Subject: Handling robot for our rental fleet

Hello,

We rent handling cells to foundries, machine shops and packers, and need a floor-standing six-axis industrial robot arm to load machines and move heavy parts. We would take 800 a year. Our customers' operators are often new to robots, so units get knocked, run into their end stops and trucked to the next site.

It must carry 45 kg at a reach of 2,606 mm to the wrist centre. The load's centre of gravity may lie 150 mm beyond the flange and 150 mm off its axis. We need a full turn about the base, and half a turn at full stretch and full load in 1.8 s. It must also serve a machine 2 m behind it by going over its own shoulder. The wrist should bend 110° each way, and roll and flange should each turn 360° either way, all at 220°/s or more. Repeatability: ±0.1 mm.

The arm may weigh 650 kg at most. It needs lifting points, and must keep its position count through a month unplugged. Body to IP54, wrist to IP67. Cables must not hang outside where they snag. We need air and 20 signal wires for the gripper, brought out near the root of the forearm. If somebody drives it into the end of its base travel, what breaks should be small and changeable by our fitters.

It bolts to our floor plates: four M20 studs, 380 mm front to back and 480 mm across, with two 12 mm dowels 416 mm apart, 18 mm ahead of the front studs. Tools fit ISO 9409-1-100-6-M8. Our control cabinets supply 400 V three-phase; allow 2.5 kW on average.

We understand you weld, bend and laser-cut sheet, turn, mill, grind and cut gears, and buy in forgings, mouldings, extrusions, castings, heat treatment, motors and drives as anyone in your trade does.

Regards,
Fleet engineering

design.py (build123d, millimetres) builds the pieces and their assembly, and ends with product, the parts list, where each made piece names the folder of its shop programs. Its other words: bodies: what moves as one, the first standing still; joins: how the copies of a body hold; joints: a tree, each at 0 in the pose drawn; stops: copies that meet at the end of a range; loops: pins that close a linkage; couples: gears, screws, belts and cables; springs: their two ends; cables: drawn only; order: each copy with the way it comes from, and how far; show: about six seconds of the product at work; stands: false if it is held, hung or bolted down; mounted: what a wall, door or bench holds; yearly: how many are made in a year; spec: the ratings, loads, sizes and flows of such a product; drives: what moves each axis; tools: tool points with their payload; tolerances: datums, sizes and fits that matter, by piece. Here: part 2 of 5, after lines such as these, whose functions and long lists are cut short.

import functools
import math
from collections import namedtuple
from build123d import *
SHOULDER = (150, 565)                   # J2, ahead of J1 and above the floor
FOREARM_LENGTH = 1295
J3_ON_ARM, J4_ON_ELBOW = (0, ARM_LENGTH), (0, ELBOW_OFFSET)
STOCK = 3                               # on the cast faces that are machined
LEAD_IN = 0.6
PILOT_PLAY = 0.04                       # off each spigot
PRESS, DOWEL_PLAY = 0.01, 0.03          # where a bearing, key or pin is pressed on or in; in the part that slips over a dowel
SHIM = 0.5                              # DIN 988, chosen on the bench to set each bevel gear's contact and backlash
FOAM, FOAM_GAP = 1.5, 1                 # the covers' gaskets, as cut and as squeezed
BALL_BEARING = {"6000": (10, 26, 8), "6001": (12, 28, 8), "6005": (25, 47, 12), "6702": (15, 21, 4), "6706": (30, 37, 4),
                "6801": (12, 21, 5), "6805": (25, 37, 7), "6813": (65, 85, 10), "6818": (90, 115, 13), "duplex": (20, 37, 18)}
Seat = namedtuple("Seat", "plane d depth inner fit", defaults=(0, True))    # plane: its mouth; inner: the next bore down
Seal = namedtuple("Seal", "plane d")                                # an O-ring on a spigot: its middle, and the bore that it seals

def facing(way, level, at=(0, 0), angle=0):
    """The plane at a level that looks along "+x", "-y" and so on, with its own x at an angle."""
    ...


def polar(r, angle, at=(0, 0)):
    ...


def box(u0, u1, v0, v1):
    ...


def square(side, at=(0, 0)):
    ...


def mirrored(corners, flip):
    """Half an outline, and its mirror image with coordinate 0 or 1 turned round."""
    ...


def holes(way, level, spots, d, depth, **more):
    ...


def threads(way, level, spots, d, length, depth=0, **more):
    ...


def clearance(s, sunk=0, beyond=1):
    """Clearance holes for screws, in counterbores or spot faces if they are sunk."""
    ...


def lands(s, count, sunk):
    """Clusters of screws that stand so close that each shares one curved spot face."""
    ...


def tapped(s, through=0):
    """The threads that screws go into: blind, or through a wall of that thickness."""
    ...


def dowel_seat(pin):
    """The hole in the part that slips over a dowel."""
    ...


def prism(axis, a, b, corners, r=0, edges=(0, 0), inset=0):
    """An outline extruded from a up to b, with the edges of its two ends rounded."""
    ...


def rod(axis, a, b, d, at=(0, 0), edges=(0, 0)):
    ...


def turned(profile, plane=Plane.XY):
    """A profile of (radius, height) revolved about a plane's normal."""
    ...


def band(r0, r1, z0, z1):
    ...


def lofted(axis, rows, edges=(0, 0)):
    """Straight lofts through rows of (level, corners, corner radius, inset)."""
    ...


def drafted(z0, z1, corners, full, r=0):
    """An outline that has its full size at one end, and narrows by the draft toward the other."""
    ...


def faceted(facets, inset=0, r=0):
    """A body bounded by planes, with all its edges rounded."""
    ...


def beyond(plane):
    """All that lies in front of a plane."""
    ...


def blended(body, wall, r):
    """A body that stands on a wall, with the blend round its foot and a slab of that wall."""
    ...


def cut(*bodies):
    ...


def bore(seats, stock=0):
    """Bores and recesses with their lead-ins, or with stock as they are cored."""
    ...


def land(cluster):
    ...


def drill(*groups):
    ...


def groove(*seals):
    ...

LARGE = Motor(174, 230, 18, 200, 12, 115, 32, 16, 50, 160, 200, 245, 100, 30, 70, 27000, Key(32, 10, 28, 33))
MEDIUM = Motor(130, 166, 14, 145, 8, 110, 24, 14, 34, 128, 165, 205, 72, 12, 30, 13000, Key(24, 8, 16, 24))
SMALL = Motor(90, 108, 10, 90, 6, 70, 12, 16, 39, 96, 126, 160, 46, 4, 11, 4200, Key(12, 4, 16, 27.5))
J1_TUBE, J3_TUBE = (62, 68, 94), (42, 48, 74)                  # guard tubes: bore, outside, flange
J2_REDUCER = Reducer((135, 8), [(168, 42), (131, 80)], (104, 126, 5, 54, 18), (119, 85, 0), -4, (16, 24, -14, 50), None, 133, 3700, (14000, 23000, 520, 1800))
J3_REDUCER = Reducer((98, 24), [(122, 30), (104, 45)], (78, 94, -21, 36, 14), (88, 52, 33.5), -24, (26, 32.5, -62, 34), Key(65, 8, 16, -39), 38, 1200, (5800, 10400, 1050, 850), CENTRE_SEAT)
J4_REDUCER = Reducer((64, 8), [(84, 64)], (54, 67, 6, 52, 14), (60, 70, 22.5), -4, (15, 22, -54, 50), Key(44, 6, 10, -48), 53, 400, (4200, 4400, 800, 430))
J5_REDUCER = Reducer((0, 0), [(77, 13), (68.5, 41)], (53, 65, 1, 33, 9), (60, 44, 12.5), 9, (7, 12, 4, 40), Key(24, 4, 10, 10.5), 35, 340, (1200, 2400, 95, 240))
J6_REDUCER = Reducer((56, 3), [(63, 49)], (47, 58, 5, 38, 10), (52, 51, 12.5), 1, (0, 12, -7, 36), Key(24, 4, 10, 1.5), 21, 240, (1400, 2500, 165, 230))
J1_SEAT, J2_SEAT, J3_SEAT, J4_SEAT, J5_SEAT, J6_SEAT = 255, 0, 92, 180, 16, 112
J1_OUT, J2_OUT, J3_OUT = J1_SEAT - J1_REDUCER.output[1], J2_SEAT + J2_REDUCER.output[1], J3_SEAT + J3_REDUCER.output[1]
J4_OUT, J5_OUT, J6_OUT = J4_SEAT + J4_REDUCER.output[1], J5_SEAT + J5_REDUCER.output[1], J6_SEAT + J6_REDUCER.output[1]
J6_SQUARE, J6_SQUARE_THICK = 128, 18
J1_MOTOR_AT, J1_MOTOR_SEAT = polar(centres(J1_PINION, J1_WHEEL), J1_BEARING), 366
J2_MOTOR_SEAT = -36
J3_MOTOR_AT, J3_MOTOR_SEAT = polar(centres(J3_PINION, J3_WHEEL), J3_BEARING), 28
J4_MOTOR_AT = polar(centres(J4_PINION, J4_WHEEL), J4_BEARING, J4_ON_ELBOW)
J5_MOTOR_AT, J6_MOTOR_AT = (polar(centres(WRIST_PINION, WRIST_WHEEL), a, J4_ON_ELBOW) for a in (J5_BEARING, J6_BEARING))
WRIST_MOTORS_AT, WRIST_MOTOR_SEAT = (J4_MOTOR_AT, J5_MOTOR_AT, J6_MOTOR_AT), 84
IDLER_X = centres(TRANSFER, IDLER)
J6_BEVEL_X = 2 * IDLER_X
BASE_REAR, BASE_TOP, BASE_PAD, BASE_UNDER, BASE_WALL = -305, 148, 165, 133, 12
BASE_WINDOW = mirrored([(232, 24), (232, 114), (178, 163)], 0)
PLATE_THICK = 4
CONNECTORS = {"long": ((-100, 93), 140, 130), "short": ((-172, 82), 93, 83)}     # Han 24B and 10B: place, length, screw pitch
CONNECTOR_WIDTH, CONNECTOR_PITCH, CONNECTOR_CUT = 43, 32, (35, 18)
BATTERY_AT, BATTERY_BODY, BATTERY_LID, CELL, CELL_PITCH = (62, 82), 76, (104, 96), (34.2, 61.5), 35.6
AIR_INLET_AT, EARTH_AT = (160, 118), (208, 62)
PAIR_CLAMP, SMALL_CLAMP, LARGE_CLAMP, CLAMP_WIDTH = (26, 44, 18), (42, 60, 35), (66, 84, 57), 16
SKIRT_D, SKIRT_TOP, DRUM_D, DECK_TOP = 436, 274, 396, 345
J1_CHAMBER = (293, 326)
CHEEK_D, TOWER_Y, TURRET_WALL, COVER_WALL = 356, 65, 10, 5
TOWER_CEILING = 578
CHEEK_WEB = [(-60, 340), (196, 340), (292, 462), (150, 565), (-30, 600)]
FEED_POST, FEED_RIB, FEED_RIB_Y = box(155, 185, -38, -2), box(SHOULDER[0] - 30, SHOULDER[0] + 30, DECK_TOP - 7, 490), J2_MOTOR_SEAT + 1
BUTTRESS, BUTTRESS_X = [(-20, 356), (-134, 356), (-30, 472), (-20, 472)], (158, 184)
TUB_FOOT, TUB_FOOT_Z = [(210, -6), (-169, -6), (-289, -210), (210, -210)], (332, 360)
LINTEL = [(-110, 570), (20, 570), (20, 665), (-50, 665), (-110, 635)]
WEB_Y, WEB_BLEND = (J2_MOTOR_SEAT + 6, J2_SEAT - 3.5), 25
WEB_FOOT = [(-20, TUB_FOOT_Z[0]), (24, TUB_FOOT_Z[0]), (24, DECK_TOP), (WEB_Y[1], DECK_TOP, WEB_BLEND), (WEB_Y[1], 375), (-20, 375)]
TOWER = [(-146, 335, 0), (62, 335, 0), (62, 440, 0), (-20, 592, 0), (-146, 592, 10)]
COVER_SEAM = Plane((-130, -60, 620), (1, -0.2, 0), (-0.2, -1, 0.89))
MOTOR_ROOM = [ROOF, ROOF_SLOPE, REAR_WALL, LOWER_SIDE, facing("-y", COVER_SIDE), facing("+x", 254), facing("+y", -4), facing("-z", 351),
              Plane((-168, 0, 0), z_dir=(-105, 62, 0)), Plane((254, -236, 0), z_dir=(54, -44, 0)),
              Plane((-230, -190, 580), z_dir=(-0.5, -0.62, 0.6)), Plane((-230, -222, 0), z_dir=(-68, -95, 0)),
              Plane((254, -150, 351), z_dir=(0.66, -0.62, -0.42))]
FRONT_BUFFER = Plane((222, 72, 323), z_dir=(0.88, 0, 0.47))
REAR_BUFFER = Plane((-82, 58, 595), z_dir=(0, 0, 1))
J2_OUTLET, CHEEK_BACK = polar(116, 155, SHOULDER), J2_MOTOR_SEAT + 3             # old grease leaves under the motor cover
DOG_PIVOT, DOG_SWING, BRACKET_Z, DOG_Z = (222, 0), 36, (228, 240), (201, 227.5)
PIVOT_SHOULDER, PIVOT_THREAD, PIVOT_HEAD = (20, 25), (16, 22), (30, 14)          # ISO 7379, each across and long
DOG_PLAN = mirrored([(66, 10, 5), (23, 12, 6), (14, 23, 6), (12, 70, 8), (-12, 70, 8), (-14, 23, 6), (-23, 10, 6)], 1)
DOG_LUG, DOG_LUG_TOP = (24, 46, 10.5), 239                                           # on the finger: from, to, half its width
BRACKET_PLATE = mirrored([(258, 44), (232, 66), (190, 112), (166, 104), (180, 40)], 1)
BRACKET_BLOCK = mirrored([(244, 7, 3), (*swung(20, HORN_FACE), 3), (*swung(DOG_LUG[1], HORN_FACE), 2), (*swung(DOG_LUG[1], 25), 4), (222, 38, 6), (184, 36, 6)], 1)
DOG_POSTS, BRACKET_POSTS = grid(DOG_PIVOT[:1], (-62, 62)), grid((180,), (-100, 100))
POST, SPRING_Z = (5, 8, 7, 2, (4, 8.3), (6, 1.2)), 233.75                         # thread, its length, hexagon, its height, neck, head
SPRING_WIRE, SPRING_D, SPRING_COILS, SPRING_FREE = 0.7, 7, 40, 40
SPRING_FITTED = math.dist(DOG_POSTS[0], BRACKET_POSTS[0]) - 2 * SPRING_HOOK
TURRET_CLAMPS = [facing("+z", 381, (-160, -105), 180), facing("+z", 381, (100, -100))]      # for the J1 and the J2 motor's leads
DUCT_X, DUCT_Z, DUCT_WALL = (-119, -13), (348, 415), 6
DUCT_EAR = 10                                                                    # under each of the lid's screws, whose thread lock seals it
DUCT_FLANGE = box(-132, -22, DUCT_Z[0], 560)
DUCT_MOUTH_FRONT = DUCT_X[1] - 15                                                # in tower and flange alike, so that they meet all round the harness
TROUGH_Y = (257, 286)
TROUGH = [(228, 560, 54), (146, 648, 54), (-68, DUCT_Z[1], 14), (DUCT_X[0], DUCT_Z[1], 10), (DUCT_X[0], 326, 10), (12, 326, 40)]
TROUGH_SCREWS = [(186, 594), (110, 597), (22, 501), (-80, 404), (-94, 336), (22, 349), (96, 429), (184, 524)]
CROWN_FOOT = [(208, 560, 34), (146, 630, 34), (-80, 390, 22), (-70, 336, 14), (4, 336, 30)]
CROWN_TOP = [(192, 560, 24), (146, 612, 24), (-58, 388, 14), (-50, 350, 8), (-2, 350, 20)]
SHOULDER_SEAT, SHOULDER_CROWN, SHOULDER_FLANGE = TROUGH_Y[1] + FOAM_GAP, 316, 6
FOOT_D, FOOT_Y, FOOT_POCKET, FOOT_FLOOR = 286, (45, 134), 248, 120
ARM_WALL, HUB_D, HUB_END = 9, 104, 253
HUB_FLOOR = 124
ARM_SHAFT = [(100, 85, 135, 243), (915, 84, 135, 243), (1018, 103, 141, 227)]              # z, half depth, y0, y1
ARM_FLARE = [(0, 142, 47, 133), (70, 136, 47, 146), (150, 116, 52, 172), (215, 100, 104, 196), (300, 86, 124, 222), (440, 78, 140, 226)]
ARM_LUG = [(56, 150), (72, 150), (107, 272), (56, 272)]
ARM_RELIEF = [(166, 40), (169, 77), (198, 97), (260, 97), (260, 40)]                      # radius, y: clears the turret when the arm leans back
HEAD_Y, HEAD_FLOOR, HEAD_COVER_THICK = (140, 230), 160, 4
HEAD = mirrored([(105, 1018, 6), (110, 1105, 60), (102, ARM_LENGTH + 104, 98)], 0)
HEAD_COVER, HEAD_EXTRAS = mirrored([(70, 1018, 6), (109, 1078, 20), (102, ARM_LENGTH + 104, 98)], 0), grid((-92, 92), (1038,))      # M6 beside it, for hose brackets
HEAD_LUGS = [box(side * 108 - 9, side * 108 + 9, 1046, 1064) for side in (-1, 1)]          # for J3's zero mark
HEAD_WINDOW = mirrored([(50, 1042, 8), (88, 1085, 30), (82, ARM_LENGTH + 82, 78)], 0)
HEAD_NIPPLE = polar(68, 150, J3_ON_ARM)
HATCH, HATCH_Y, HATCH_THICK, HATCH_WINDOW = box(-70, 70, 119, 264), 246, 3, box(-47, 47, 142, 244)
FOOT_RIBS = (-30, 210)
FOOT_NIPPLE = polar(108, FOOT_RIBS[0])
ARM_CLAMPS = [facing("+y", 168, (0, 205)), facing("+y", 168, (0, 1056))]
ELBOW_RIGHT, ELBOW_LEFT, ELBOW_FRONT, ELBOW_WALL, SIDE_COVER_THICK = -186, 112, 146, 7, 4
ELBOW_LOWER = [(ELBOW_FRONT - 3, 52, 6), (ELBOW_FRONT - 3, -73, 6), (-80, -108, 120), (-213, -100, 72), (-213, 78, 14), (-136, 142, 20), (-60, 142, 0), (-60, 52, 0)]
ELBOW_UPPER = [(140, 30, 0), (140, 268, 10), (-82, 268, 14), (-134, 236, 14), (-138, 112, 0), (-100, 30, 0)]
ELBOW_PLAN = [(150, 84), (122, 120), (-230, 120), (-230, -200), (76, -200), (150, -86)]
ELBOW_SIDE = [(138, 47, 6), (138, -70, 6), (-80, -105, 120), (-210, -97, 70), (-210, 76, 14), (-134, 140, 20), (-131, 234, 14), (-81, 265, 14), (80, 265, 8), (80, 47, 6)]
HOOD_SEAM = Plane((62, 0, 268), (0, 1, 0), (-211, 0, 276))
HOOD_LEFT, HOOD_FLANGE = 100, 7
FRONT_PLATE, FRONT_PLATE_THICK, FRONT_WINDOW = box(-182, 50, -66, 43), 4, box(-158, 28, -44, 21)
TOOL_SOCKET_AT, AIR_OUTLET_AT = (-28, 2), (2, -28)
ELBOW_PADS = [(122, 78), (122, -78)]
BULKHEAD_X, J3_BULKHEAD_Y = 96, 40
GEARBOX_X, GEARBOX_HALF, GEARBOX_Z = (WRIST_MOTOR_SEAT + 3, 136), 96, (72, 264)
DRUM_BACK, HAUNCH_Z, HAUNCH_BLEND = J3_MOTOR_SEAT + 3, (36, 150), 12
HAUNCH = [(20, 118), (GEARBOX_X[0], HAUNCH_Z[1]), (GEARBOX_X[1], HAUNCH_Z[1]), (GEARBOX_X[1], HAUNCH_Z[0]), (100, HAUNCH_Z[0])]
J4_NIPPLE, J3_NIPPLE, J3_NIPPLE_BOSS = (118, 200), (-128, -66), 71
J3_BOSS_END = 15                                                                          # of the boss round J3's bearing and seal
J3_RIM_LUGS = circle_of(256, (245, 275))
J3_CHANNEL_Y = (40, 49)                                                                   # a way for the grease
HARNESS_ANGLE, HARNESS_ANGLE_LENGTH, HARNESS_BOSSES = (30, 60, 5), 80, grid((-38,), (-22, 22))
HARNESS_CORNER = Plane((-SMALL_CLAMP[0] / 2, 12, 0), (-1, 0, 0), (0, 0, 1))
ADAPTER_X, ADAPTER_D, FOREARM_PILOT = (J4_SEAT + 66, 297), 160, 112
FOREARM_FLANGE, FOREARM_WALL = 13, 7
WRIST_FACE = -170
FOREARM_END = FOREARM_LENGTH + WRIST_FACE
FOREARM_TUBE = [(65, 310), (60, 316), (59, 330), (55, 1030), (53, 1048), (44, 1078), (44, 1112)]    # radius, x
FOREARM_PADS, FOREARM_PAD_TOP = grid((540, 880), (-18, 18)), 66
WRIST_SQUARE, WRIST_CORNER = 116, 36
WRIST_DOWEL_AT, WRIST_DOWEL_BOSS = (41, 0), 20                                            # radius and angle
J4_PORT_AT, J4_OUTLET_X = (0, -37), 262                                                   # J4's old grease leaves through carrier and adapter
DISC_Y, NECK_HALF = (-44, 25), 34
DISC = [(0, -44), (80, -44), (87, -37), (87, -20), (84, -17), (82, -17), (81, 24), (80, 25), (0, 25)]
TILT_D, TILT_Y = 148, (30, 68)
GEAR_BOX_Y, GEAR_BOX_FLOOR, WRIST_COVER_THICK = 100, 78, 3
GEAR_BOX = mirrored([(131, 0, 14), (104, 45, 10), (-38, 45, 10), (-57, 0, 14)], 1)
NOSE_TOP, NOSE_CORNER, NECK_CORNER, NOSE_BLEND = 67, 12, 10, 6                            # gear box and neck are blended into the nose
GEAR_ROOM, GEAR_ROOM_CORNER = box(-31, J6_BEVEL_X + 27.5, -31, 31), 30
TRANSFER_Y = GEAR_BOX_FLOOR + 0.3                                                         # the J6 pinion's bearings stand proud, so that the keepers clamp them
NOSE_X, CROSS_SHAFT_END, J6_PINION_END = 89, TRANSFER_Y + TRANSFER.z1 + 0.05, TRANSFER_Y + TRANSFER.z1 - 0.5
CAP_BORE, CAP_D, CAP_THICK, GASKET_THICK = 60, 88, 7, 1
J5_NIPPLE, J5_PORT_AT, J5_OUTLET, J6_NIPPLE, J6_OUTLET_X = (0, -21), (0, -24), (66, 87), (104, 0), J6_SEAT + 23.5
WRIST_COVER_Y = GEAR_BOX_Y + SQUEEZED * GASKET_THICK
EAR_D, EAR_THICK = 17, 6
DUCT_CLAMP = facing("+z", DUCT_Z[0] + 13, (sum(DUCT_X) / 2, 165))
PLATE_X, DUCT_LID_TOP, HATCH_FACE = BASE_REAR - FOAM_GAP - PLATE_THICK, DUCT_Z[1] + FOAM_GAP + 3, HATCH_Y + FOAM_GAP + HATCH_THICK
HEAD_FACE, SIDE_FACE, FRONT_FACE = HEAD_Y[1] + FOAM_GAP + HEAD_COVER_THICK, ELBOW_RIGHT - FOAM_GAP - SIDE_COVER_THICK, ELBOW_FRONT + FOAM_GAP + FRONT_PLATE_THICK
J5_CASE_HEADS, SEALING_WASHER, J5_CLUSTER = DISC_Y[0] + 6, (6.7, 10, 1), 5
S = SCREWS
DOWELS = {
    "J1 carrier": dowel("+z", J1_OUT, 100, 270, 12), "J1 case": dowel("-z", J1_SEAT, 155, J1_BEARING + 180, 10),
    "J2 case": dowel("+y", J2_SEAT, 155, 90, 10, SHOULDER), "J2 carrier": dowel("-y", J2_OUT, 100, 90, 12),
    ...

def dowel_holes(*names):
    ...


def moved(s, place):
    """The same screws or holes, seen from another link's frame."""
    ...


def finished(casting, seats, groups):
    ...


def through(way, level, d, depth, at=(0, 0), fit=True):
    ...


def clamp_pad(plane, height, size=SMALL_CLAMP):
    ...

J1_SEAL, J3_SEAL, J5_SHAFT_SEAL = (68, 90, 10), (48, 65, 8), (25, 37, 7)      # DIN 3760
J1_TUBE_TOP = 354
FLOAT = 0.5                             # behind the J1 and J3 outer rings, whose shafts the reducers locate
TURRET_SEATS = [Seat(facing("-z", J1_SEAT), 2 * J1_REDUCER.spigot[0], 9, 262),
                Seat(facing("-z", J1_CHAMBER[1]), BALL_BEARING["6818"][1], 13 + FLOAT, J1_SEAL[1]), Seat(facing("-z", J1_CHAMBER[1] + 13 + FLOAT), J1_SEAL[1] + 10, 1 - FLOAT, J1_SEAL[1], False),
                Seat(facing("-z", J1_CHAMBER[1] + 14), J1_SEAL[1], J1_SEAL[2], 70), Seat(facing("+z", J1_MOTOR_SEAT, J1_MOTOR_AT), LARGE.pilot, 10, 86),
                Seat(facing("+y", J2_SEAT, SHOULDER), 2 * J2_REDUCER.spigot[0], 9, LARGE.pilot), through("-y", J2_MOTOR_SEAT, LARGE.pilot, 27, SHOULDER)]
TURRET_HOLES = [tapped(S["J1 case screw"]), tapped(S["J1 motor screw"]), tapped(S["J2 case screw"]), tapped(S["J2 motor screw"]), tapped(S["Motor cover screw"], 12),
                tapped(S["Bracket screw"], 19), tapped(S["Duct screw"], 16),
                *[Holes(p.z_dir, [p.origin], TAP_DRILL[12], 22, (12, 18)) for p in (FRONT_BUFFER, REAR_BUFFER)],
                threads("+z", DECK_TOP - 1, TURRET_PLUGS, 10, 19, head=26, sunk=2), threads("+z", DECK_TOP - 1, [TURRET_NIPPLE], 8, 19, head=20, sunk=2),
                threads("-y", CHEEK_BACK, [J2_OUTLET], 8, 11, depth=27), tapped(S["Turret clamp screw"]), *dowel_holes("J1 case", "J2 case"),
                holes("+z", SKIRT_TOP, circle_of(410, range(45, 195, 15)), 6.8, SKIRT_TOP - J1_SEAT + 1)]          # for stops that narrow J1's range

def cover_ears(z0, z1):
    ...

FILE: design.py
@functools.cache
def turret_casting(stock=0):
    buffer_boss = turned([(0, -30), (24, -30), (36, -12), (36, 0), (0, 0)], REAR_BUFFER)
    with BuildPart() as tub:
        add(faceted(MOTOR_ROOM, r=12))
        cut(beyond(COVER_SEAM.offset(stock)))
        add(cover_ears(-12, stock))
    with BuildPart() as tower:
        add(prism("y", -20, TOWER_Y - 3, TOWER, edges=(0, 6)))
        add(prism("y", 40, TOWER_Y + stock, DUCT_FLANGE, 8))
        add(buffer_boss)
        cut(rod("y", -3, 120, CHEEK_D + 12, SHOULDER))
    with BuildPart() as passage:
        add(prism("y", -50, TOWER_Y - 16, box(-134, 50, 356, TOWER_CEILING), 10))
        cut(rod("y", -60, 120, CHEEK_D + 32, SHOULDER), buffer_boss)
        add(prism("y", 30, 80, box(DUCT_X[0] + 10, DUCT_MOUTH_FRONT, DUCT_Z[0] + 10, DUCT_Z[1] - 4), 12))
    with BuildPart() as turret:
        add([rod("z", J1_SEAT - stock, SKIRT_TOP, SKIRT_D, edges=(0, 6)), rod("z", 270, DECK_TOP, DRUM_D, edges=(0, 8)), rod("z", 283, 356, 136, J1_MOTOR_AT, (12, 0))])
        # Flats round the drum, and the front buffer's boss
        for angle in (58, 92, 126, 160):
            cut(prism("z", 290, 360, [polar(215, angle - 20), polar(193, angle - 11), polar(193, angle + 11), polar(215, angle + 20)]))
        add(turned([(0, -62), (42, -62), (36, -4), (33, 0), (0, 0)], FRONT_BUFFER))
        drum = rod("z", J1_CHAMBER[1], 400, DRUM_D)
        add([prism("z", *TUB_FOOT_Z, TUB_FOOT) & drum, prism("x", 56, SKIRT_D / 2, WEB_FOOT) & drum])
        add([tub.part, tower.part])
        cut(faceted(MOTOR_ROOM, TURRET_WALL, 6))
        add([boss & tub.part for boss in cover_ears(-20, -1)[2:]])      # none over the J2 motor
        add([rod("y", CHEEK_BACK, J2_SEAT - 3, CHEEK_D, SHOULDER, (8, 3)), prism("y", *WEB_Y, CHEEK_WEB)])
        add([prism("x", *BUTTRESS_X, BUTTRESS, edges=(3, 3)), prism("y", WEB_Y[0], -8, LINTEL)])
        add([rod("y", -10, J2_SEAT + stock, 340, SHOULDER), prism("y", J2_MOTOR_SEAT - stock, -20, square(LARGE.side - 8, SHOULDER), 20)])
        cut(passage.part)
        # Motor pad, gear chamber and the way for the harness
        add(prism("z", 336, J1_MOTOR_SEAT + stock, square(LARGE.side - 2, J1_MOTOR_AT), 22, (6, 0)))
        cut(rod("z", J1_CHAMBER[0], J1_CHAMBER[1] + 3, 352, edges=(8, 8)), rod("z", 240, 300, 262), rod("z", J1_CHAMBER[0], 370, 86, J1_MOTOR_AT, (4, 0)))
        add(rod("z", J1_CHAMBER[1] - stock, 357, 134))
        cut(rod("z", 320, 362, 72))
        add([prism("z", J1_CHAMBER[0] - 5, DECK_TOP - 5, FEED_POST, 6), prism("y", FEED_RIB_Y, -20, FEED_RIB, edges=(3, 0))])
        add([clamp_pad(clamp, 28, PAIR_CLAMP) for clamp in TURRET_CLAMPS])
        if stock:
            bore(TURRET_SEATS, stock)
    return turret.part


def make_turret():
    return finished(turret_casting(), TURRET_SEATS, TURRET_HOLES)


def seen_from(plane, s):
    return s._replace(way=plane.to_local_coords(plane.origin + s.way), spots=[plane.to_local_coords(spot) for spot in s.spots])


# Motor cover and elbow hood are drawn standing on the gaskets of their seams
SEAM_FLAT = facing("-z", FOAM_GAP)
MOTOR_COVER_HOLES = [clearance(seen_from(COVER_SEAM, S["Motor cover screw"]), 10)]


@functools.cache
def motor_cover_casting(stock=0):
    with BuildPart() as cover:
        add(COVER_SEAM.to_local_coords(faceted(MOTOR_ROOM, r=12)))
        cut(COVER_SEAM.to_local_coords(faceted(MOTOR_ROOM, COVER_WALL, 7)))
        add([COVER_SEAM.to_local_coords(ear) for ear in cover_ears(-10, EAR_THICK + 1)])
        cut(beyond(SEAM_FLAT.offset(stock)))
    return cover.part


def make_motor_cover():
    return finished(motor_cover_casting(), [], MOTOR_COVER_HOLES)


DUCT_FLATS = [facing("-y", TOWER_Y), facing("+y", TROUGH_Y[1])]
DUCT_HOLES = [clearance(S["Duct screw"]), tapped(S["Duct lid screw"], DUCT_EAR), tapped(S["Duct clamp screw"], 13), tapped(S["Shoulder cover screw"])]
DUCT_LID = box(DUCT_X[0] + 1, DUCT_X[1] - 1, 92, 238)


@functools.cache
def duct_casting(stock=0):
    start, rear, heights = TOWER_Y + 2, DUCT_X[0] + 7, (DUCT_Z[0] + 7, DUCT_Z[1] - 9)
    with BuildPart() as duct:
        add(prism("y", start, TROUGH_Y[0] + 4, box(DUCT_X[0] + 0.5, DUCT_X[1], DUCT_Z[0] + 0.5, DUCT_Z[1] - 3), 7))
        add([prism("z", 400, DUCT_Z[1], DUCT_LID, 6), prism("y", TOWER_Y - stock, TOWER_Y + DUCT_WALL, DUCT_FLANGE, 8)])
        add(prism("y", TROUGH_Y[0], TROUGH_Y[1] + stock, TROUGH, edges=(4, 0)))
        cut(prism("y", TROUGH_Y[0] + DUCT_WALL, 300, TROUGH, inset=DUCT_WALL), rod("y", 250, 270, HUB_D - 20, SHOULDER))
        cut(prism("y", start + DUCT_WALL, 270, box(rear, DUCT_X[1] - 7, *heights), 4), prism("z", 380, 430, DUCT_LID, 12, inset=7))
        cut(prism("y", 55, start + DUCT_WALL, box(rear, DUCT_MOUTH_FRONT, *heights), 4))
        add([rod("z", DUCT_Z[1] - DUCT_EAR, DUCT_Z[1], 16, (p.X, p.Y)) for p in S["Duct lid screw"].spots])
        add([rod("y", TROUGH_Y[0] + 3, TROUGH_Y[1] + stock, 17, spot) for spot in TROUGH_SCREWS] + [clamp_pad(DUCT_CLAMP, 9)])
    return duct.part


def make_cable_duct():
    return finished(duct_casting(), [], DUCT_HOLES)


SHOULDER_COVER_FLATS = [facing("-y", SHOULDER_SEAT)]
SHOULDER_COVER_HOLES = [clearance(S["Shoulder cover screw"], 14)]


@functools.cache
def shoulder_cover_casting(stock=0):
    ledge = SHOULDER_SEAT + SHOULDER_FLANGE + 1
    with BuildPart() as cover:
        add(prism("y", SHOULDER_SEAT - stock, ledge, TROUGH, edges=(0, 2)))
        add(lofted("y", [(ledge - 1, CROWN_FOOT, 0), (SHOULDER_CROWN, CROWN_TOP, 0)], (0, 5)))
        cut(lofted("y", [(ledge - 12, CROWN_FOOT, 0, 2), (SHOULDER_CROWN - 4, CROWN_TOP, 0, 2.5)]))
        add([rod("y", SHOULDER_SEAT - stock, ledge + 2, 18, spot, (0, 1)) for spot in TROUGH_SCREWS])
    return cover.part


def make_shoulder_cover():
    return finished(shoulder_cover_casting(), [], SHOULDER_COVER_HOLES)


ARM_SEATS = [Seat(facing("-y", FOOT_Y[0]), 268, J2_OUT - 4 - FOOT_Y[0], 2 * J2_REDUCER.output[0], False), Seat(facing("-y", J2_OUT - 4), 2 * J2_REDUCER.output[0], 4, 120),
             Seat(facing("-y", HEAD_Y[0], J3_ON_ARM), 2 * J3_REDUCER.output[0], J3_OUT - HEAD_Y[0], J3_TUBE[1]),
             through("+y", HEAD_FLOOR, J3_TUBE[1], HEAD_FLOOR - J3_OUT, J3_ON_ARM)]
ARM_FLATS = [facing("-y", FOOT_Y[0]), facing("+y", HUB_END), facing("+y", HATCH_Y), facing("+y", HEAD_Y[1]), facing("+y", HEAD_FLOOR)]
ARM_HOLES = [clearance(S["J2 large screw"], 3), clearance(S["J2 small screw"], 3), tapped(S["Hatch screw"]), tapped(S["Head cover screw"]), tapped(S["Arm clamp screw"]),
             clearance(S["J3 carrier screw"]), tapped(S["J3 tube screw"]), threads("+y", HEAD_Y[1], [HEAD_NIPPLE], 8, 12, depth=88), threads("+y", 138, [FOOT_NIPPLE], 8, 12, depth=55),
             *dowel_holes("J2 carrier", "J3 carrier"), threads("+y", HEAD_Y[1], HEAD_EXTRAS, 6, 12)]


def arm_rows(rows, wall=0, r=16):
    return [(z, box(wall - half, half - wall, y0 + wall, y1 - wall), r - wall) for z, half, y0, y1 in rows]


@functools.cache
def arm_casting(stock=0):
    with BuildPart() as relief:
        add(turned(ARM_RELIEF, facing("+y", 0)))
        cut(beyond(facing("+x", ARM_LUG[0][0] + 4)))
    with BuildPart() as arm:
        add([rod("y", FOOT_Y[0] - stock, FOOT_Y[1] - 9, FOOT_D, edges=(0, 5)), lofted("z", arm_rows(ARM_FLARE, r=14)), lofted("z", arm_rows(ARM_SHAFT))])
        cut(relief.part)
        # The lip over the reducer's screws, and the lug that meets both buffers
        with BuildPart() as lip:
            add(rod("y", FOOT_Y[0] - stock, 68, 320, edges=(0, 8)))
            add(prism("y", 0, 100, [(-200, 40), (-60, 0), (0, -60), (200, -70), (200, 200), (-200, 200)]), mode=Mode.INTERSECT)
        add(prism("y", FOOT_Y[0] + 2.5, 140, ARM_LUG, 6, (4, 0)))
        cut(rod("y", FOOT_FLOOR, 260, FOOT_POCKET, edges=(4, 0)))
        add([rod("y", 110, HUB_END + stock, HUB_D), prism("z", 0, 130, box(-48, 48, 112, 242), 10)])
        add([prism("y", 112, 138, [polar(45, a - 12), polar(132, a - 5), polar(132, a + 5), polar(45, a + 12)], 3, (0, 2)) for a in FOOT_RIBS])
        add([prism("y", 225, HATCH_Y + stock, HATCH, 8), prism("y", HEAD_Y[0], HEAD_Y[1] + stock, HEAD, edges=(3, 0))])
        # The harness runs inside, from the hub to the head
        cut(lofted("z", arm_rows([(136, *ARM_SHAFT[0][1:]), *ARM_SHAFT[1:], (1040, *ARM_SHAFT[2][1:])], ARM_WALL)))
        cut(lofted("z", arm_rows([(152, 112, 93, 170), (215, 99, 105, 194), (300, 84, 125, 200), (380, 78, 137, 200)], ARM_WALL, 17)))
        cut(rod("y", HUB_FLOOR, 260, HUB_D - 20, edges=(10, 0)), prism("z", 0, 150, box(-38, 38, 156, 233), 8), prism("z", 0, 170, box(-37, 37, HUB_FLOOR, 170), 8), rod("y", 70, 104, 120, edges=(0, 8)))
        cut(prism("y", 200, 260, HATCH_WINDOW, 12), prism("y", HEAD_FLOOR - 3, 218, HEAD, inset=ARM_WALL), prism("y", 200, 240, HEAD_WINDOW))
        add(rod("y", 150, HEAD_FLOOR + stock, 158, J3_ON_ARM) - rod("y", 140, 170, 34, polar(72, 150, J3_ON_ARM)))
        add([clamp_pad(ARM_CLAMPS[0], 18), prism("y", 110, 158, box(-8, 8, 145, 400)), clamp_pad(ARM_CLAMPS[1], 24)])
        add([rod("y", 150, HEAD_Y[1] + stock, 17, HEAD_NIPPLE), prism("y", 150, HEAD_Y[1] + stock, [polar(68, a, J3_ON_ARM) for a in (146, 154)] + [polar(100, a, J3_ON_ARM) for a in (153, 147)])])
        add([prism("y", HEAD_Y[0] + 1, 157, lug, 4, (2, 2)) for lug in HEAD_LUGS] + [rod("y", 205, 226, 15, at) for at in HEAD_EXTRAS])
        add([rod("y", 205, 226, 15, (p.X, p.Z)) for p in S["Head cover screw"].spots] + [rod("y", 222, 240, 16, (p.X, p.Z)) for p in S["Hatch screw"].spots])
        if stock:
            bore(ARM_SEATS, stock)
    return arm.part


def make_upper_arm():
    return finished(arm_casting(), ARM_SEATS, ARM_HOLES)


# Two bearings, parted by a spacer, carry the J6 wheel. Their boss reaches up to it, between the tips of the motors' screws
J6_WHEEL_X, TAIL_SPACER, TAIL_BOSS_D, TAIL_PAD_D = WRIST_MOTOR_SEAT + SMALL.shoulder, 2, 27, 42
TAIL_PITCH, TAIL_BOSS_X = BALL_BEARING["6801"][2] + TAIL_SPACER, J6_WHEEL_X - 1
J6_TAIL_X = J6_WHEEL_X - SHIM - BALL_BEARING["6801"][2] - TAIL_PITCH

ELBOW_SEATS = [through("+y", J3_SEAT, 2 * J3_REDUCER.spigot[0], 26),
               Seat(facing("+y", J3_BULKHEAD_Y), BALL_BEARING["6813"][1], 10 + FLOAT, J3_SEAL[1]), Seat(facing("+y", J3_BULKHEAD_Y - 10 - FLOAT), J3_SEAL[1] + 10, 1 - FLOAT, J3_SEAL[1], False),
               Seat(facing("+y", J3_BULKHEAD_Y - 11), J3_SEAL[1], J3_SEAL[2], 50), Seat(facing("-y", J3_MOTOR_SEAT, J3_MOTOR_AT), MEDIUM.pilot, 7, 66),
               through("+x", J4_SEAT, 2 * J4_REDUCER.spigot[0], 28, J4_ON_ELBOW), Seat(facing("+x", TAIL_BOSS_X, J4_ON_ELBOW), BALL_BEARING["6801"][1], TAIL_BOSS_X - J6_TAIL_X, 17),
               Seat(facing("+x", J6_TAIL_X, J4_ON_ELBOW), 17, 1, 0, False), *[through("-x", WRIST_MOTOR_SEAT, SMALL.pilot, BULKHEAD_X - WRIST_MOTOR_SEAT, at) for at in WRIST_MOTORS_AT]]
ELBOW_FLATS = [facing("+y", J3_SEAT), facing("-y", ELBOW_RIGHT), facing("-y", J3_MOTOR_SEAT), facing("+x", J4_SEAT), facing("+x", ELBOW_FRONT), facing("-x", WRIST_MOTOR_SEAT), HOOD_SEAM]


def side_screws(on_hood):
    return S["Side cover screw"]._replace(spots=[p for p in S["Side cover screw"].spots if (HOOD_SEAM.to_local_coords(p).Z > 0) == on_hood])


# The motors' screws reach through into the grease, and their thread lock seals them
ELBOW_HOLES = [tapped(S["J3 case screw"]), tapped(S["J3 motor screw"], 12), *[tapped(S[f"J{k} motor screw"], 12) for k in (4, 5, 6)], tapped(S["J4 case screw"]),
               tapped(S["Hood screw"]), tapped(side_screws(False), 10), tapped(S["Front plate screw"], 10), threads("+z", 284, ELBOW_PADS, 10, 14),
               threads("+y", ELBOW_LEFT - 1, [J4_NIPPLE], 8, 12, depth=34, head=18, sunk=2), threads("+y", J3_NIPPLE_BOSS - 1, [J3_NIPPLE], 8, 12, depth=24, head=18, sunk=2),
               tapped(S["Harness angle screw"]), *dowel_holes("J3 case", "J4 case")]


@functools.cache
def elbow_shell(stock):
    """Housing and hood as one, before they are parted."""
    def skin(wall, right, lower_left, upper_left):
        with BuildPart() as upper:
            add(prism("y", right, upper_left, ELBOW_UPPER, edges=(0, 0 if wall else 5), inset=wall))
            add(prism("z", 0, 300, [(x, y - 30 * (y < -190 and x < 0)) for x, y in ELBOW_PLAN], 8, inset=wall), mode=Mode.INTERSECT)
        return [prism("y", right, lower_left, ELBOW_LOWER, edges=(0, 0 if wall else 5), inset=wall), upper.part]

    with BuildPart() as shell:
        add(skin(0, ELBOW_RIGHT + 3, 56, ELBOW_LEFT))
        add([prism("y", ELBOW_RIGHT - stock, ELBOW_RIGHT + 10, ELBOW_SIDE), prism("x", ELBOW_FRONT - 10, ELBOW_FRONT + stock, FRONT_PLATE, 6)])
        cut(*skin(ELBOW_WALL, ELBOW_RIGHT + 10, 56 - ELBOW_WALL, HOOD_LEFT - ELBOW_WALL))
        cut(prism("y", -200, -170, ELBOW_SIDE, inset=18), prism("x", 125, 160, FRONT_WINDOW, 10))
    return shell.part


def seam_strip(corners, z0, z1):
    with BuildPart() as strip:
        with BuildSketch(HOOD_SEAM.offset(z0)):
            Polygon(*corners, align=None)
        extrude(amount=z1 - z0)
    return strip.part


SEAM_RIB = [(50, 214), (94, 214), (94, 150), (ELBOW_LEFT - 1, 150), (ELBOW_LEFT - 1, 236), (74, 346), (-176, 346), (-176, 324), (50, 324)]


@functools.cache
def elbow_casting(stock=0):
    with BuildPart() as gear_room:
        add(rod("x", BULKHEAD_X, 152, 140, J4_ON_ELBOW))
        add([rod("x", BULKHEAD_X, 132, 76, at) for at in (J5_MOTOR_AT, J6_MOTOR_AT)] + [rod("x", BULKHEAD_X, 106, 76, J4_MOTOR_AT), rod("x", BULKHEAD_X, 142, 54, J4_MOTOR_AT)])
    with BuildPart() as elbow:
        add(elbow_shell(stock))
        cut(beyond(HOOD_SEAM.offset(stock)))
        add([seam_strip(SEAM_RIB, -13, stock), prism("y", 50, 84, [(-86, 70), (-96, 60), (-158, 88), (-148, 96)])])
        # Wrist gearbox and the nose that carries the J4 reducer
        add(turned([(0, 120), (97, 120), (97, 140), (87, 166), (86, J4_SEAT + stock), (0, J4_SEAT + stock)], facing("+x", 0, J4_ON_ELBOW)))
        add(prism("x", *GEARBOX_X, [*box(-GEARBOX_HALF, GEARBOX_HALF, *GEARBOX_Z)[1:], (-GEARBOX_HALF, 110), (-86, GEARBOX_Z[0])], 10))
        add(prism("y", DRUM_BACK, GEARBOX_HALF, HAUNCH))
        add(prism("z", GEARBOX_Z[0], HAUNCH_Z[1] - HAUNCH_BLEND, [(GEARBOX_X[0] - u, DRUM_BACK - v) for u, v in ((0, 0), (HAUNCH_BLEND, 0), (0, HAUNCH_BLEND))]))
        add([prism("x", WRIST_MOTOR_SEAT - stock, 90, square(SMALL.side - 6, at), 22) for at in WRIST_MOTORS_AT])
        add([prism("z", 250, 284, square(32, at), 8, (0, 3)) for at in ELBOW_PADS])
        cut(gear_room.part)
        add([rod("x", WRIST_MOTOR_SEAT - stock, 90, TAIL_PAD_D, J4_ON_ELBOW), rod("x", 90, TAIL_BOSS_X + stock, TAIL_BOSS_D, J4_ON_ELBOW)])
        # J3 gear chamber, with the pinion's boss behind it
        add(turned(band(120, 140, 80, HOOD_LEFT), facing("+y", 0)) & prism("y", 0, 200, ELBOW_UPPER, inset=2))
        cut(rod("y", J3_SEAT - 3, 130, 262))
        add([rod("y", DRUM_BACK, J3_SEAT + stock, 254, edges=(6, 0)), rod("y", 36, 86, 98, J3_MOTOR_AT, (0, 10)), rod("y", 50, J3_NIPPLE_BOSS, 30, J3_NIPPLE, (0, 3))])
        add([prism("y", J3_MOTOR_SEAT - stock, 52, square(MEDIUM.side - 2, J3_MOTOR_AT), 18), rod("y", J3_BOSS_END, 36, 98, edges=(5, 0)), rod("y", J3_MOTOR_SEAT + 4, 52, 32, J3_NIPPLE, (3, 0))])
        add([rod("y", HARNESS_CORNER.origin.Y, 33, 16, at) for at in HARNESS_BOSSES] + [rod("y", 40, 68, 16, at, (2, 2)) for at in J3_RIM_LUGS])
        cut(rod("y", J3_BULKHEAD_Y, 66, 198), rod("y", 60, 100, 187), rod("y", 20, 66, 66, J3_MOTOR_AT), rod("y", 60, 78, 24, J3_MOTOR_AT), rod("y", 5, 45, 52))
        cut(prism("y", *J3_CHANNEL_Y, box(J3_NIPPLE[0] - 7, J3_NIPPLE[0] + 7, J3_NIPPLE[1] - 7, 0), 6))
        if stock:
            bore(ELBOW_SEATS, stock)
    return elbow.part


def make_elbow_housing():
    return finished(elbow_casting(), ELBOW_SEATS, ELBOW_HOLES)


HOOD_HOLES = [clearance(seen_from(HOOD_SEAM, S["Hood screw"]), 14), tapped(seen_from(HOOD_SEAM, side_screws(True)), 10)]


@functools.cache
def hood_casting(stock=0):
    with BuildPart() as hood:
        add(HOOD_SEAM.to_local_coords(elbow_shell(stock)))
        cut(prism("z", HOOD_FLANGE + 1, 200, box(HOOD_LEFT, 130, -20, 400)))
        add(prism("z", -5, HOOD_FLANGE + 1, box(-176, 55, 323, 343)))
        cut(beyond(SEAM_FLAT.offset(stock)))
    return hood.part


def make_elbow_hood():
    return finished(hood_casting(), [], HOOD_HOLES)


CARTRIDGE_D, CARTRIDGE_X, SPIGOT_LENGTH, ROOT_PILOT_LENGTH = BALL_BEARING["6005"][1], (-160, -88), 9.9, 8
STEADY_X, STEADY_WAY = FOREARM_END - 9, 28                                                                       # the J5 tube's steady bearing, and the cored way to it
FOREARM_SEATS = [Seat(facing("+x", FOREARM_END + SPIGOT_LENGTH), 41, FOREARM_END + SPIGOT_LENGTH - STEADY_X - 4, 37),
                 Seat(facing("+x", STEADY_X + 4), BALL_BEARING["6706"][1] - 2 * PRESS, 4, 35, False), through("+x", STEADY_X, 35, 6, fit=False)]
FOREARM_FLATS = [facing("-x", ADAPTER_X[1] - ROOT_PILOT_LENGTH), facing("-x", ADAPTER_X[1]), facing("+x", FOREARM_END + SPIGOT_LENGTH), facing("+x", FOREARM_END)]
FOREARM_SPIGOTS = [Seat(FOREARM_FLATS[0], FOREARM_PILOT - PILOT_PLAY, ROOT_PILOT_LENGTH), Seat(FOREARM_FLATS[2], CARTRIDGE_D - PILOT_PLAY, SPIGOT_LENGTH)]
ROOT_SEAL, WRIST_SEAL = Seal(FOREARM_FLATS[0].offset(-4), FOREARM_PILOT), Seal(FOREARM_FLATS[2].offset(-5), CARTRIDGE_D)
FOREARM_HOLES = [clearance(S["Forearm screw"]), clearance(S["Wrist screw"]), threads("+z", FOREARM_PAD_TOP, FOREARM_PADS, 6, 9), dowel_seat(DOWELS["Root"]),
                 moved(dowel_seat(DOWELS["Wrist"]), Vector(FOREARM_LENGTH, 0, 0))]
ROOT_HEADS, WRIST_HEADS = S["Forearm screw"].spots[0].X, S["Wrist screw"].spots[0].X
FOREARM_SPOT_FACES = [(65.3, ROOT_HEADS, ROOT_HEADS + 4), (54, WRIST_HEADS - 4, WRIST_HEADS)]       # turned rings under the screws' heads: radius, from, to


@functools.cache
def forearm_casting(stock=0):
    axis, root = facing("+x", 0), ADAPTER_X[1]
    with BuildPart() as forearm:
        add([turned([(0, 305), (65, 305), *FOREARM_TUBE, (0, 1112)], axis), rod("x", root - stock, root + FOREARM_FLANGE, ADAPTER_D + 2, edges=(0, 2))])
        add(prism("x", FOREARM_END - 15, FOREARM_END + stock, square(WRIST_SQUARE), WRIST_CORNER, (2, 0)))
        for spigot in FOREARM_SPIGOTS:
            r = spigot.d / 2 + stock
            add(turned([(0, -spigot.depth - 1), (r, -spigot.depth - 1), (r, stock - LEAD_IN), (r - LEAD_IN, stock), (0, stock)], spigot.plane))
        # Four ribs between the wrist's screws, and pads for tool hoses
        rib = mirrored([(1020, 52), (1112, 53)], 1)
        add([prism("y", -9, 9, rib, edges=(3, 3)), prism("z", -9, 9, rib, edges=(3, 3))])
        add([rod("z", 40, FOREARM_PAD_TOP, 18, at, (0, 2)) for at in FOREARM_PADS])
        cut(turned([(0, 280), (48, 280), (48, 316), *[(r - FOREARM_WALL, x) for r, x in FOREARM_TUBE[2:-1]], (37, 1104), (30, 1111), (0, 1111)], axis))
        if stock:
            bore(FOREARM_SEATS, stock)
            cut(rod("x", 1100, FOREARM_END + SPIGOT_LENGTH, STEADY_WAY))
        else:
            cut(*[turned(band(r, ADAPTER_D, x0, x1), axis) for r, x0, x1 in FOREARM_SPOT_FACES])
            groove(ROOT_SEAL, WRIST_SEAL)
    return forearm.part


def make_forearm():
    return finished(forearm_casting(), FOREARM_SEATS, FOREARM_HOLES)


CAP_SEAT = DISC_Y[0] - 3
J5_CASE_SEAL = Seal(facing("+y", J5_SEAT + 6.5), 2 * J5_REDUCER.steps[0][0])    # in the pilot, above the pinion's way
WRIST_SEATS = [Seat(facing("+y", DISC_Y[1]), 2 * J5_REDUCER.steps[0][0], DISC_Y[1] - J5_SEAT, 112), through("-y", CAP_SEAT, CAP_BORE, 15),
               Seat(facing("-x", WRIST_FACE), CARTRIDGE_D, CARTRIDGE_X[1] - WRIST_FACE, 40)]
WRIST_FLATS = [facing("-x", WRIST_FACE), facing("-y", CAP_SEAT)]
WRIST_HOLES = [tapped(moved(S["Wrist screw"], Vector(-FOREARM_LENGTH, 0, 0)))._replace(depth=46), clearance(moved(S["J5 case screw"], Vector(0, SEALING_WASHER[2], 0)), 8), tapped(S["Cap screw"]),
               *dowel_holes("Wrist", "J5 case")]


@functools.cache
def wrist_casting(stock=0):
    neck = box(DISC_Y[0] + 2, 28, -NECK_HALF, NECK_HALF)
    with BuildPart() as wrist:
        add(lofted("x", [(WRIST_FACE - stock, square(WRIST_SQUARE), WRIST_CORNER), (-142, square(WRIST_SQUARE), WRIST_CORNER), (-110, neck, 16), (-70, neck, 16)]))
        cut(rod("y", DISC_Y[1], 60, 164))
        add([turned(DISC, facing("+y", 0)), rod("y", CAP_SEAT - stock, 0, CAP_D + 2)])
        # Bevel chamber, the way for the pinion, and pockets that keep the flange's walls even
        cut(rod("y", -32, 40, 112, edges=(6, 0)), rod("x", CARTRIDGE_X[1] - 4, -50, 40), prism("y", 0, 30, box(-72, -50, -15, 15), 3))
        pocket = turned([(33, WRIST_FACE - 4), (49, WRIST_FACE - 4), (48, -146), (36, -132), (33, -132)], facing("+x", 0))
        cut(pocket - [prism(axis, -5, 5, square(400)) for axis in "yz"] - rod("x", WRIST_FACE - 5, -130, WRIST_DOWEL_BOSS, polar(*WRIST_DOWEL_AT)))
        if stock:
            bore(WRIST_SEATS, stock)
    return wrist.part


def make_wrist_housing():
    return finished(wrist_casting(), WRIST_SEATS, WRIST_HOLES)


J6_BEVEL_AT, J6_BEVEL_SEAT, CROSS_SEAT = (J6_BEVEL_X, 0), TRANSFER_Y - BALL_BEARING["duplex"][2], TRANSFER_Y - 1 - BALL_BEARING["6001"][2]
TILT_CUP_FLOOR = J5_SEAT + J5_REDUCER.steps[-1][1] + 0.6
TILT_SEATS = [Seat(facing("-y", TILT_Y[0]), 2 * J5_REDUCER.steps[-1][0] + 2, TILT_CUP_FLOOR - TILT_Y[0], 2 * J5_REDUCER.output[0], False),
              Seat(facing("-y", TILT_CUP_FLOOR), 2 * J5_REDUCER.output[0], J5_OUT - TILT_CUP_FLOOR),
              Seat(facing("+y", GEAR_BOX_FLOOR), BALL_BEARING["6001"][1] - PRESS, GEAR_BOX_FLOOR - CROSS_SEAT, 22), through("+y", CROSS_SEAT, 22, CROSS_SEAT - J5_OUT, fit=False),
              Seat(facing("+y", GEAR_BOX_FLOOR, J6_BEVEL_AT), BALL_BEARING["duplex"][1], GEAR_BOX_FLOOR - J6_BEVEL_SEAT, 34), Seat(facing("+y", J6_BEVEL_SEAT, J6_BEVEL_AT), 34.5, J6_BEVEL_SEAT - 37, 0, False),
              Seat(facing("+x", J6_SEAT), 2 * J6_REDUCER.spigot[0], 14)]
TILT_FLATS = [facing("+y", GEAR_BOX_Y), facing("+y", GEAR_BOX_FLOOR), facing("+x", J6_SEAT)]
TILT_LANDS = lands(S["J5 carrier screw"], J5_CLUSTER, 3)
TILT_HOLES = [clearance(S["J5 carrier screw"]), tapped(S["Keeper screw"]), tapped(S["Wrist cover screw"]), tapped(S["J6 case screw"], J6_SEAT - NOSE_X),
              holes("+y", GEAR_BOX_FLOOR, [(IDLER_X, 0)], 10, 12, ream=True), clearance(S["J5 inner screw"], 10), holes("+y", GEAR_BOX_FLOOR, [J5_PORT_AT], 6.8, GEAR_BOX_FLOOR - J5_OUT + 1),
              threads("-z", -45, [J5_OUTLET], 8, 17), threads("-y", -J6_SQUARE / 2, [J6_NIPPLE], 8, 14), *dowel_holes("J5 carrier", "J6 case")]


@functools.cache
def tilt_casting(stock=0):
    half = J6_SQUARE / 2
    flat = (NOSE_CORNER - half, half - NOSE_CORNER)
    gear_box = prism("y", NOSE_TOP, GEAR_BOX_Y + stock, GEAR_BOX)
    neck = prism("x", 50, NOSE_X, mirrored([(TILT_Y[0] + 1, 45, NECK_CORNER), (69, 45, 0)], 1))
    with BuildPart() as tilt:
        add([rod("y", *TILT_Y, TILT_D, edges=(1.5, 9)), prism("x", NOSE_X, J6_SEAT + stock, box(-half, NOSE_TOP, -half, half), NOSE_CORNER, (3, 0))])
        if stock:                                                                                                  # the stock slopes away under the gear box, where no cutter reaches
            cut(prism("z", -half, half, [(J6_SEAT, NOSE_TOP), (J6_SEAT + stock, NOSE_TOP), (J6_SEAT + stock, NOSE_TOP - stock)]))
        add([gear_box, blended(gear_box, facing("+y", NOSE_TOP), NOSE_BLEND) & prism("x", NOSE_X, J6_SEAT, box(0, GEAR_BOX_FLOOR, *flat))])
        add([neck, blended(neck, facing("-x", NOSE_X), NOSE_BLEND) & prism("x", 0, J6_SEAT, box(0, NOSE_TOP, *flat))])
        cut(prism("y", GEAR_BOX_FLOOR - 2, 110, GEAR_ROOM, GEAR_ROOM_CORNER))
        add(prism("z", half - 4, TILT_D / 2, box(NOSE_X + 7, J6_SEAT - 2, 36, 54), 3, (0, 2)))                     # the lug for J6's zero mark
        add(prism("y", GEAR_BOX_FLOOR - 3, GEAR_BOX_FLOOR + stock, GEAR_ROOM, GEAR_ROOM_CORNER, inset=2.5))
        if stock:
            bore(TILT_SEATS, stock)
        else:
            cut(*[land(cluster) for cluster in TILT_LANDS])
    return tilt.part


def make_tilting_housing():
    return finished(tilt_casting(), TILT_SEATS, TILT_HOLES)


# ---------------------------------------------------------------- flat covers and stops
def plate(axis, level, thickness, corners, r=0, groups=(), windows=()):
    with BuildPart() as piece:
        add(prism(axis, level, level + thickness, corners, r))
        if windows:
            cut(*[prism(axis, level - 1, level + thickness + 1, window, 2) for window in windows])
        drill(*groups)
    return piece.part


PLATE_THREADS = [tapped(S["Connector screw"], PLATE_THICK), tapped(S["Battery screw"], PLATE_THICK)]


PLATE_EDGE = mirrored([(254, 4, 6), (254, 123, 6), (187, 184, 6)], 0)


def make_connector_plate():
    windows = [box(y - CONNECTOR_CUT[0] / 2, y + CONNECTOR_CUT[0] / 2, z - (pitch - CONNECTOR_CUT[1]) / 2, z + (pitch - CONNECTOR_CUT[1]) / 2) for (y, z), _, pitch in CONNECTORS.values()]
    groups = [clearance(S["Plate screw"]), clearance(S["Earth screw"]), holes("-x", PLATE_X, [AIR_INLET_AT], 12.2, 5), *PLATE_THREADS]
    return plate("x", PLATE_X, PLATE_THICK, PLATE_EDGE, 0, groups, [*windows, square(BATTERY_BODY + 1, BATTERY_AT)])


def make_duct_lid():
    return plate("z", DUCT_Z[1] + FOAM_GAP, DUCT_LID_TOP - DUCT_Z[1] - FOAM_GAP, DUCT_LID, 6, [clearance(S["Duct lid screw"])])


def make_arm_hatch():
    return plate("y", HATCH_Y + FOAM_GAP, HATCH_THICK, HATCH, 8, [clearance(S["Hatch screw"])])


def make_head_cover():
    return plate("y", HEAD_Y[1] + FOAM_GAP, HEAD_COVER_THICK, HEAD_COVER, 0, [clearance(S["Head cover screw"]), holes("+y", HEAD_FACE, [HEAD_NIPPLE], 13, 6)])


def make_elbow_side_cover():
    return plate("y", SIDE_FACE, SIDE_COVER_THICK, ELBOW_SIDE, 0, [clearance(S["Side cover screw"])])


def make_elbow_front_plate():
    ports = [holes("+x", FRONT_FACE, [at], d, 5) for at, d in ((TOOL_SOCKET_AT, 24.2), (AIR_OUTLET_AT, 12.2))]
    return plate("x", ELBOW_FRONT + FOAM_GAP, FRONT_PLATE_THICK, FRONT_PLATE, 6, [clearance(S["Front plate screw"]), *ports])


# Closed-cell gaskets under the covers of motors and harness, drawn as cut
FOAM_START = (FOAM_GAP - FOAM) / 2


def foam_gasket(way, level, corners, r, name, window, *more):
    """On the rim at a level that looks along way, with holes for that cover's screws."""
    return plate(way[1], level + FOAM_START - FOAM_GAP * (way[0] == "-"), FOAM, corners, r, [clearance(S[name]), *more], [window])


def make_plate_gasket():
    return foam_gasket("-x", BASE_REAR, PLATE_EDGE, 0, "Plate screw", [(*corner, 12) for corner in BASE_WINDOW])


def make_duct_gasket():
    return foam_gasket("+z", DUCT_Z[1], DUCT_LID, 6, "Duct lid screw", box(DUCT_X[0] + 19, DUCT_X[1] - 19, 100, 230))


def make_hatch_gasket():
    return foam_gasket("+y", HATCH_Y, HATCH, 8, "Hatch screw", [(*corner, 12) for corner in HATCH_WINDOW])


def make_head_gasket():
    return foam_gasket("+y", HEAD_Y[1], HEAD_COVER, 0, "Head cover screw", [(*corner, 20) for corner in box(-44, 76, 1076, 1206)], holes("+y", HEAD_FACE, [HEAD_NIPPLE], 11, 6))


def make_front_gasket():
    return foam_gasket("+x", ELBOW_FRONT, FRONT_PLATE, 6, "Front plate screw", [(*corner, 10) for corner in FRONT_WINDOW])


def make_side_gasket():
    with BuildPart() as piece:
        add(prism("y", ELBOW_RIGHT - FOAM_START - FOAM, ELBOW_RIGHT - FOAM_START, ELBOW_SIDE))
        cut(prism("y", SIDE_FACE, ELBOW_RIGHT + 1, ELBOW_SIDE, inset=18))
        drill(clearance(S["Side cover screw"]))
    return piece.part


def make_shoulder_gasket():
    y0, y1 = TROUGH_Y[1] + FOAM_START, TROUGH_Y[1] + FOAM_START + FOAM
    with BuildPart() as piece:
        add(prism("y", y0, y1, TROUGH))
        cut(prism("y", y0, y1, TROUGH, inset=DUCT_WALL))
        add([rod("y", y0, y1, 17, spot) for spot in TROUGH_SCREWS])
        drill(clearance(S["Shoulder cover screw"]))
    return piece.part


def seam_gasket(cover):
    """Has the outline and holes of a cover's rim."""
    with BuildPart() as piece:
        extrude(cover.faces().filter_by(Plane.XY).group_by(Axis.Z)[0].sort_by(SortBy.AREA)[-1].moved(Pos(0, 0, FOAM_START - FOAM_GAP)), amount=FOAM, dir=(0, 0, 1))
    return piece.part


def make_motor_gasket():
    return seam_gasket(make_motor_cover())


def make_hood_gasket():
    return seam_gasket(make_elbow_hood())


HARNESS_ANGLE_HOLES = [clearance(seen_from(HARNESS_CORNER, S["Harness angle screw"])), tapped(seen_from(HARNESS_CORNER, S["Elbow clamp screw"]), HARNESS_ANGLE[2])]


def make_harness_angle():
    short, long, wall = HARNESS_ANGLE
    return plate("z", -HARNESS_ANGLE_LENGTH / 2, HARNESS_ANGLE_LENGTH, [(0, 0), (short, 0), (short, wall), (wall, wall), (wall, long), (0, long)], 0, HARNESS_ANGLE_HOLES)


def make_wrist_cover():
    return plate("y", WRIST_COVER_Y, WRIST_COVER_THICK, GEAR_BOX, 0, [clearance(S["Wrist cover screw"])])


GASKET_Y, GASKET_WINDOW = (GEAR_BOX_Y + WRIST_COVER_Y - GASKET_THICK) / 2, [(x, z, GEAR_ROOM_CORNER) for x, z in GEAR_ROOM]


def make_wrist_gasket():
    """Drawn as cut: the cover squeezes it by a fifth"""
    return plate("y", GASKET_Y, GASKET_THICK, GEAR_BOX, 0, [clearance(S["Wrist cover screw"])], [GASKET_WINDOW])


BRACKET_HOLES = [clearance(S["Bracket screw"], 9), threads("-z", BRACKET_Z[0], [DOG_PIVOT], PIVOT_THREAD[0], J1_SEAT - BRACKET_Z[0] + 4),
                 threads("-z", BRACKET_Z[1], BRACKET_POSTS, POST[0], J1_SEAT - BRACKET_Z[1] + 2)]
DOG_HOLES = [holes("-z", BRACKET_Z[0] - PIVOT_SHOULDER[1], [DOG_PIVOT], PIVOT_SHOULDER[0], PIVOT_SHOULDER[1] + 1, head=PIVOT_HEAD[0] + 2, sunk=3, ream=True),
             threads("+z", DOG_Z[1], DOG_POSTS, POST[0], POST[1] + 2)]


def bracket_casting(stock=0):
    """Its block has two horns, against which the dog's lug comes to rest."""
    with BuildPart() as bracket:
        add([drafted(BRACKET_Z[1], J1_SEAT + stock, BRACKET_PLATE, J1_SEAT + STOCK, 9), drafted(BRACKET_Z[0] - stock, BRACKET_Z[1], BRACKET_BLOCK, BRACKET_Z[1])])
    return bracket.part


def make_stop_bracket():
    return finished(bracket_casting(), [], BRACKET_HOLES)


def dog_casting(stock=0):
    start, end, half = DOG_LUG
    with BuildPart() as dog:
        add(drafted(*DOG_Z, [(DOG_PIVOT[0] + x, y, r) for x, y, r in DOG_PLAN], DOG_Z[1]))
        add(drafted(DOG_Z[1], DOG_LUG_TOP, box(DOG_PIVOT[0] + start, DOG_PIVOT[0] + end, -half, half), DOG_Z[1], 3))
    return dog.part


def make_stop_dog():
    """Swings aside on the base's pin, so that J1 makes a full turn before it blocks; two springs bring it back. Its lug then lies
    between pin and horn, and passes J1's peak torque straight into the bracket. After a crash at speed, dog, bracket and pin are replaced."""
    return finished(dog_casting(), [], DOG_HOLES)


def make_dog_spring():
    return turned(band(SPRING_D / 2 - SPRING_WIRE, SPRING_D / 2, 0, SPRING_FITTED))


# ---------------------------------------------------------------- turned pieces
def broken(profile, *corners, size=0.5):
    """The profile with a chamfer at each corner that is listed by its number."""
    points = [Vector(p) for p in profile]
    result = []
    for k, p in enumerate(points):
        ends = [p + (points[n % len(points)] - p).normalized() * size for n in (k - 1, k + 1)] if k in corners else [p]
        result += [(end.X, end.Y) for end in ends]
    return result


def tube_profile(size, length, flange):
    inner, outer, rim = size[0] / 2, (size[1] - PILOT_PLAY) / 2, size[2] / 2
    return broken([(inner, -flange), (rim, -flange), (rim, 0), (outer, 0), (outer, length), (inner, length)], 0, 1, 4, 5, size=1)

# Guard tubes keep the harness out of the grease
J1_TUBE_PLANE, J1_TUBE_PROFILE = facing("+z", BASE_UNDER), tube_profile(J1_TUBE, J1_TUBE_TOP - BASE_UNDER, 6)
J3_TUBE_PLANE, J3_TUBE_PROFILE = facing("-y", HEAD_FLOOR, J3_ON_ARM), tube_profile(J3_TUBE, HEAD_FLOOR - 14, 5)
J1_TUBE_SEAL, J3_TUBE_SEAL = Seal(J1_TUBE_PLANE.offset(12), J1_TUBE[1]), Seal(J3_TUBE_PLANE.offset(8), J3_TUBE[1])
J1_TUBE_HOLES, J3_TUBE_HOLES = [clearance(S["J1 tube screw"])], [clearance(S["J3 tube screw"])]

# The J5 input shaft's bearing lies in the J4 bath, between a shoulder and a circlip, in an N7 seat; its seal lies beyond
SHAFT_BEARING_X, SLEEVE_SEAT, ADAPTER_FLOOR = J4_OUT + 7, BALL_BEARING["6805"][1] - 0.02, J4_OUT + 24
Circlip = namedtuple("Circlip", "bore groove thick z")             # DIN 472; z: the flank that bears
SLEEVE_CLIP = Circlip(BALL_BEARING["6805"][1], 39, 1.5, SHAFT_BEARING_X + BALL_BEARING["6805"][2])
ADAPTER_PLANE = facing("+x", 0)
ADAPTER_PROFILE = broken([(J4_REDUCER.output[0], ADAPTER_X[0]), (ADAPTER_D / 2, ADAPTER_X[0]), (ADAPTER_D / 2, ADAPTER_X[1]), (FOREARM_PILOT / 2, ADAPTER_X[1]),
                          (FOREARM_PILOT / 2, ADAPTER_FLOOR), (SLEEVE_SEAT / 2, ADAPTER_FLOOR), (SLEEVE_SEAT / 2, SHAFT_BEARING_X), (16.5, SHAFT_BEARING_X),
                          (16.5, J4_OUT), (J4_REDUCER.output[0], J4_OUT)], 0, 1, 2, 3, 5, size=LEAD_IN)
ADAPTER_HOLES = [clearance(S["Adapter screw"]), tapped(S["Forearm screw"]), threads("-z", -ADAPTER_D / 2, [(J4_OUTLET_X, 0)], 8, 10.5, depth=ADAPTER_D / 2 + J4_PORT_AT[1] + 5, crossed=True),
                 holes("-x", J4_OUT, [J4_PORT_AT], 6, J4_OUTLET_X - J4_OUT), *dowel_holes("J4 carrier", "Root")]


def clip_groove(clip, plane=Plane.XY):
    return turned(band(clip.bore / 2 - 1, clip.groove / 2, clip.z, clip.z + clip.thick + 0.1), plane)


MITRE_BACK, CAP_BEARING = 27.5, BALL_BEARING["6001"][1] - PRESS
CAP_NOSE = -MITRE_BACK - SHIM
CAP_PLANE, CAP_FACE = facing("+y", 0), CAP_SEAT - CAP_THICK
CAP_PROFILE = broken([(0, CAP_FACE), (CAP_D / 2, CAP_FACE), (CAP_D / 2, CAP_SEAT), ((CAP_BORE - PILOT_PLAY) / 2, CAP_SEAT), ((CAP_BORE - PILOT_PLAY) / 2, CAP_NOSE), (CAP_BEARING / 2, CAP_NOSE),
                      (CAP_BEARING / 2, CAP_NOSE - 8), (11, CAP_NOSE - 8), (11, -40), (0, -40)], 1, 4, 5, size=LEAD_IN)
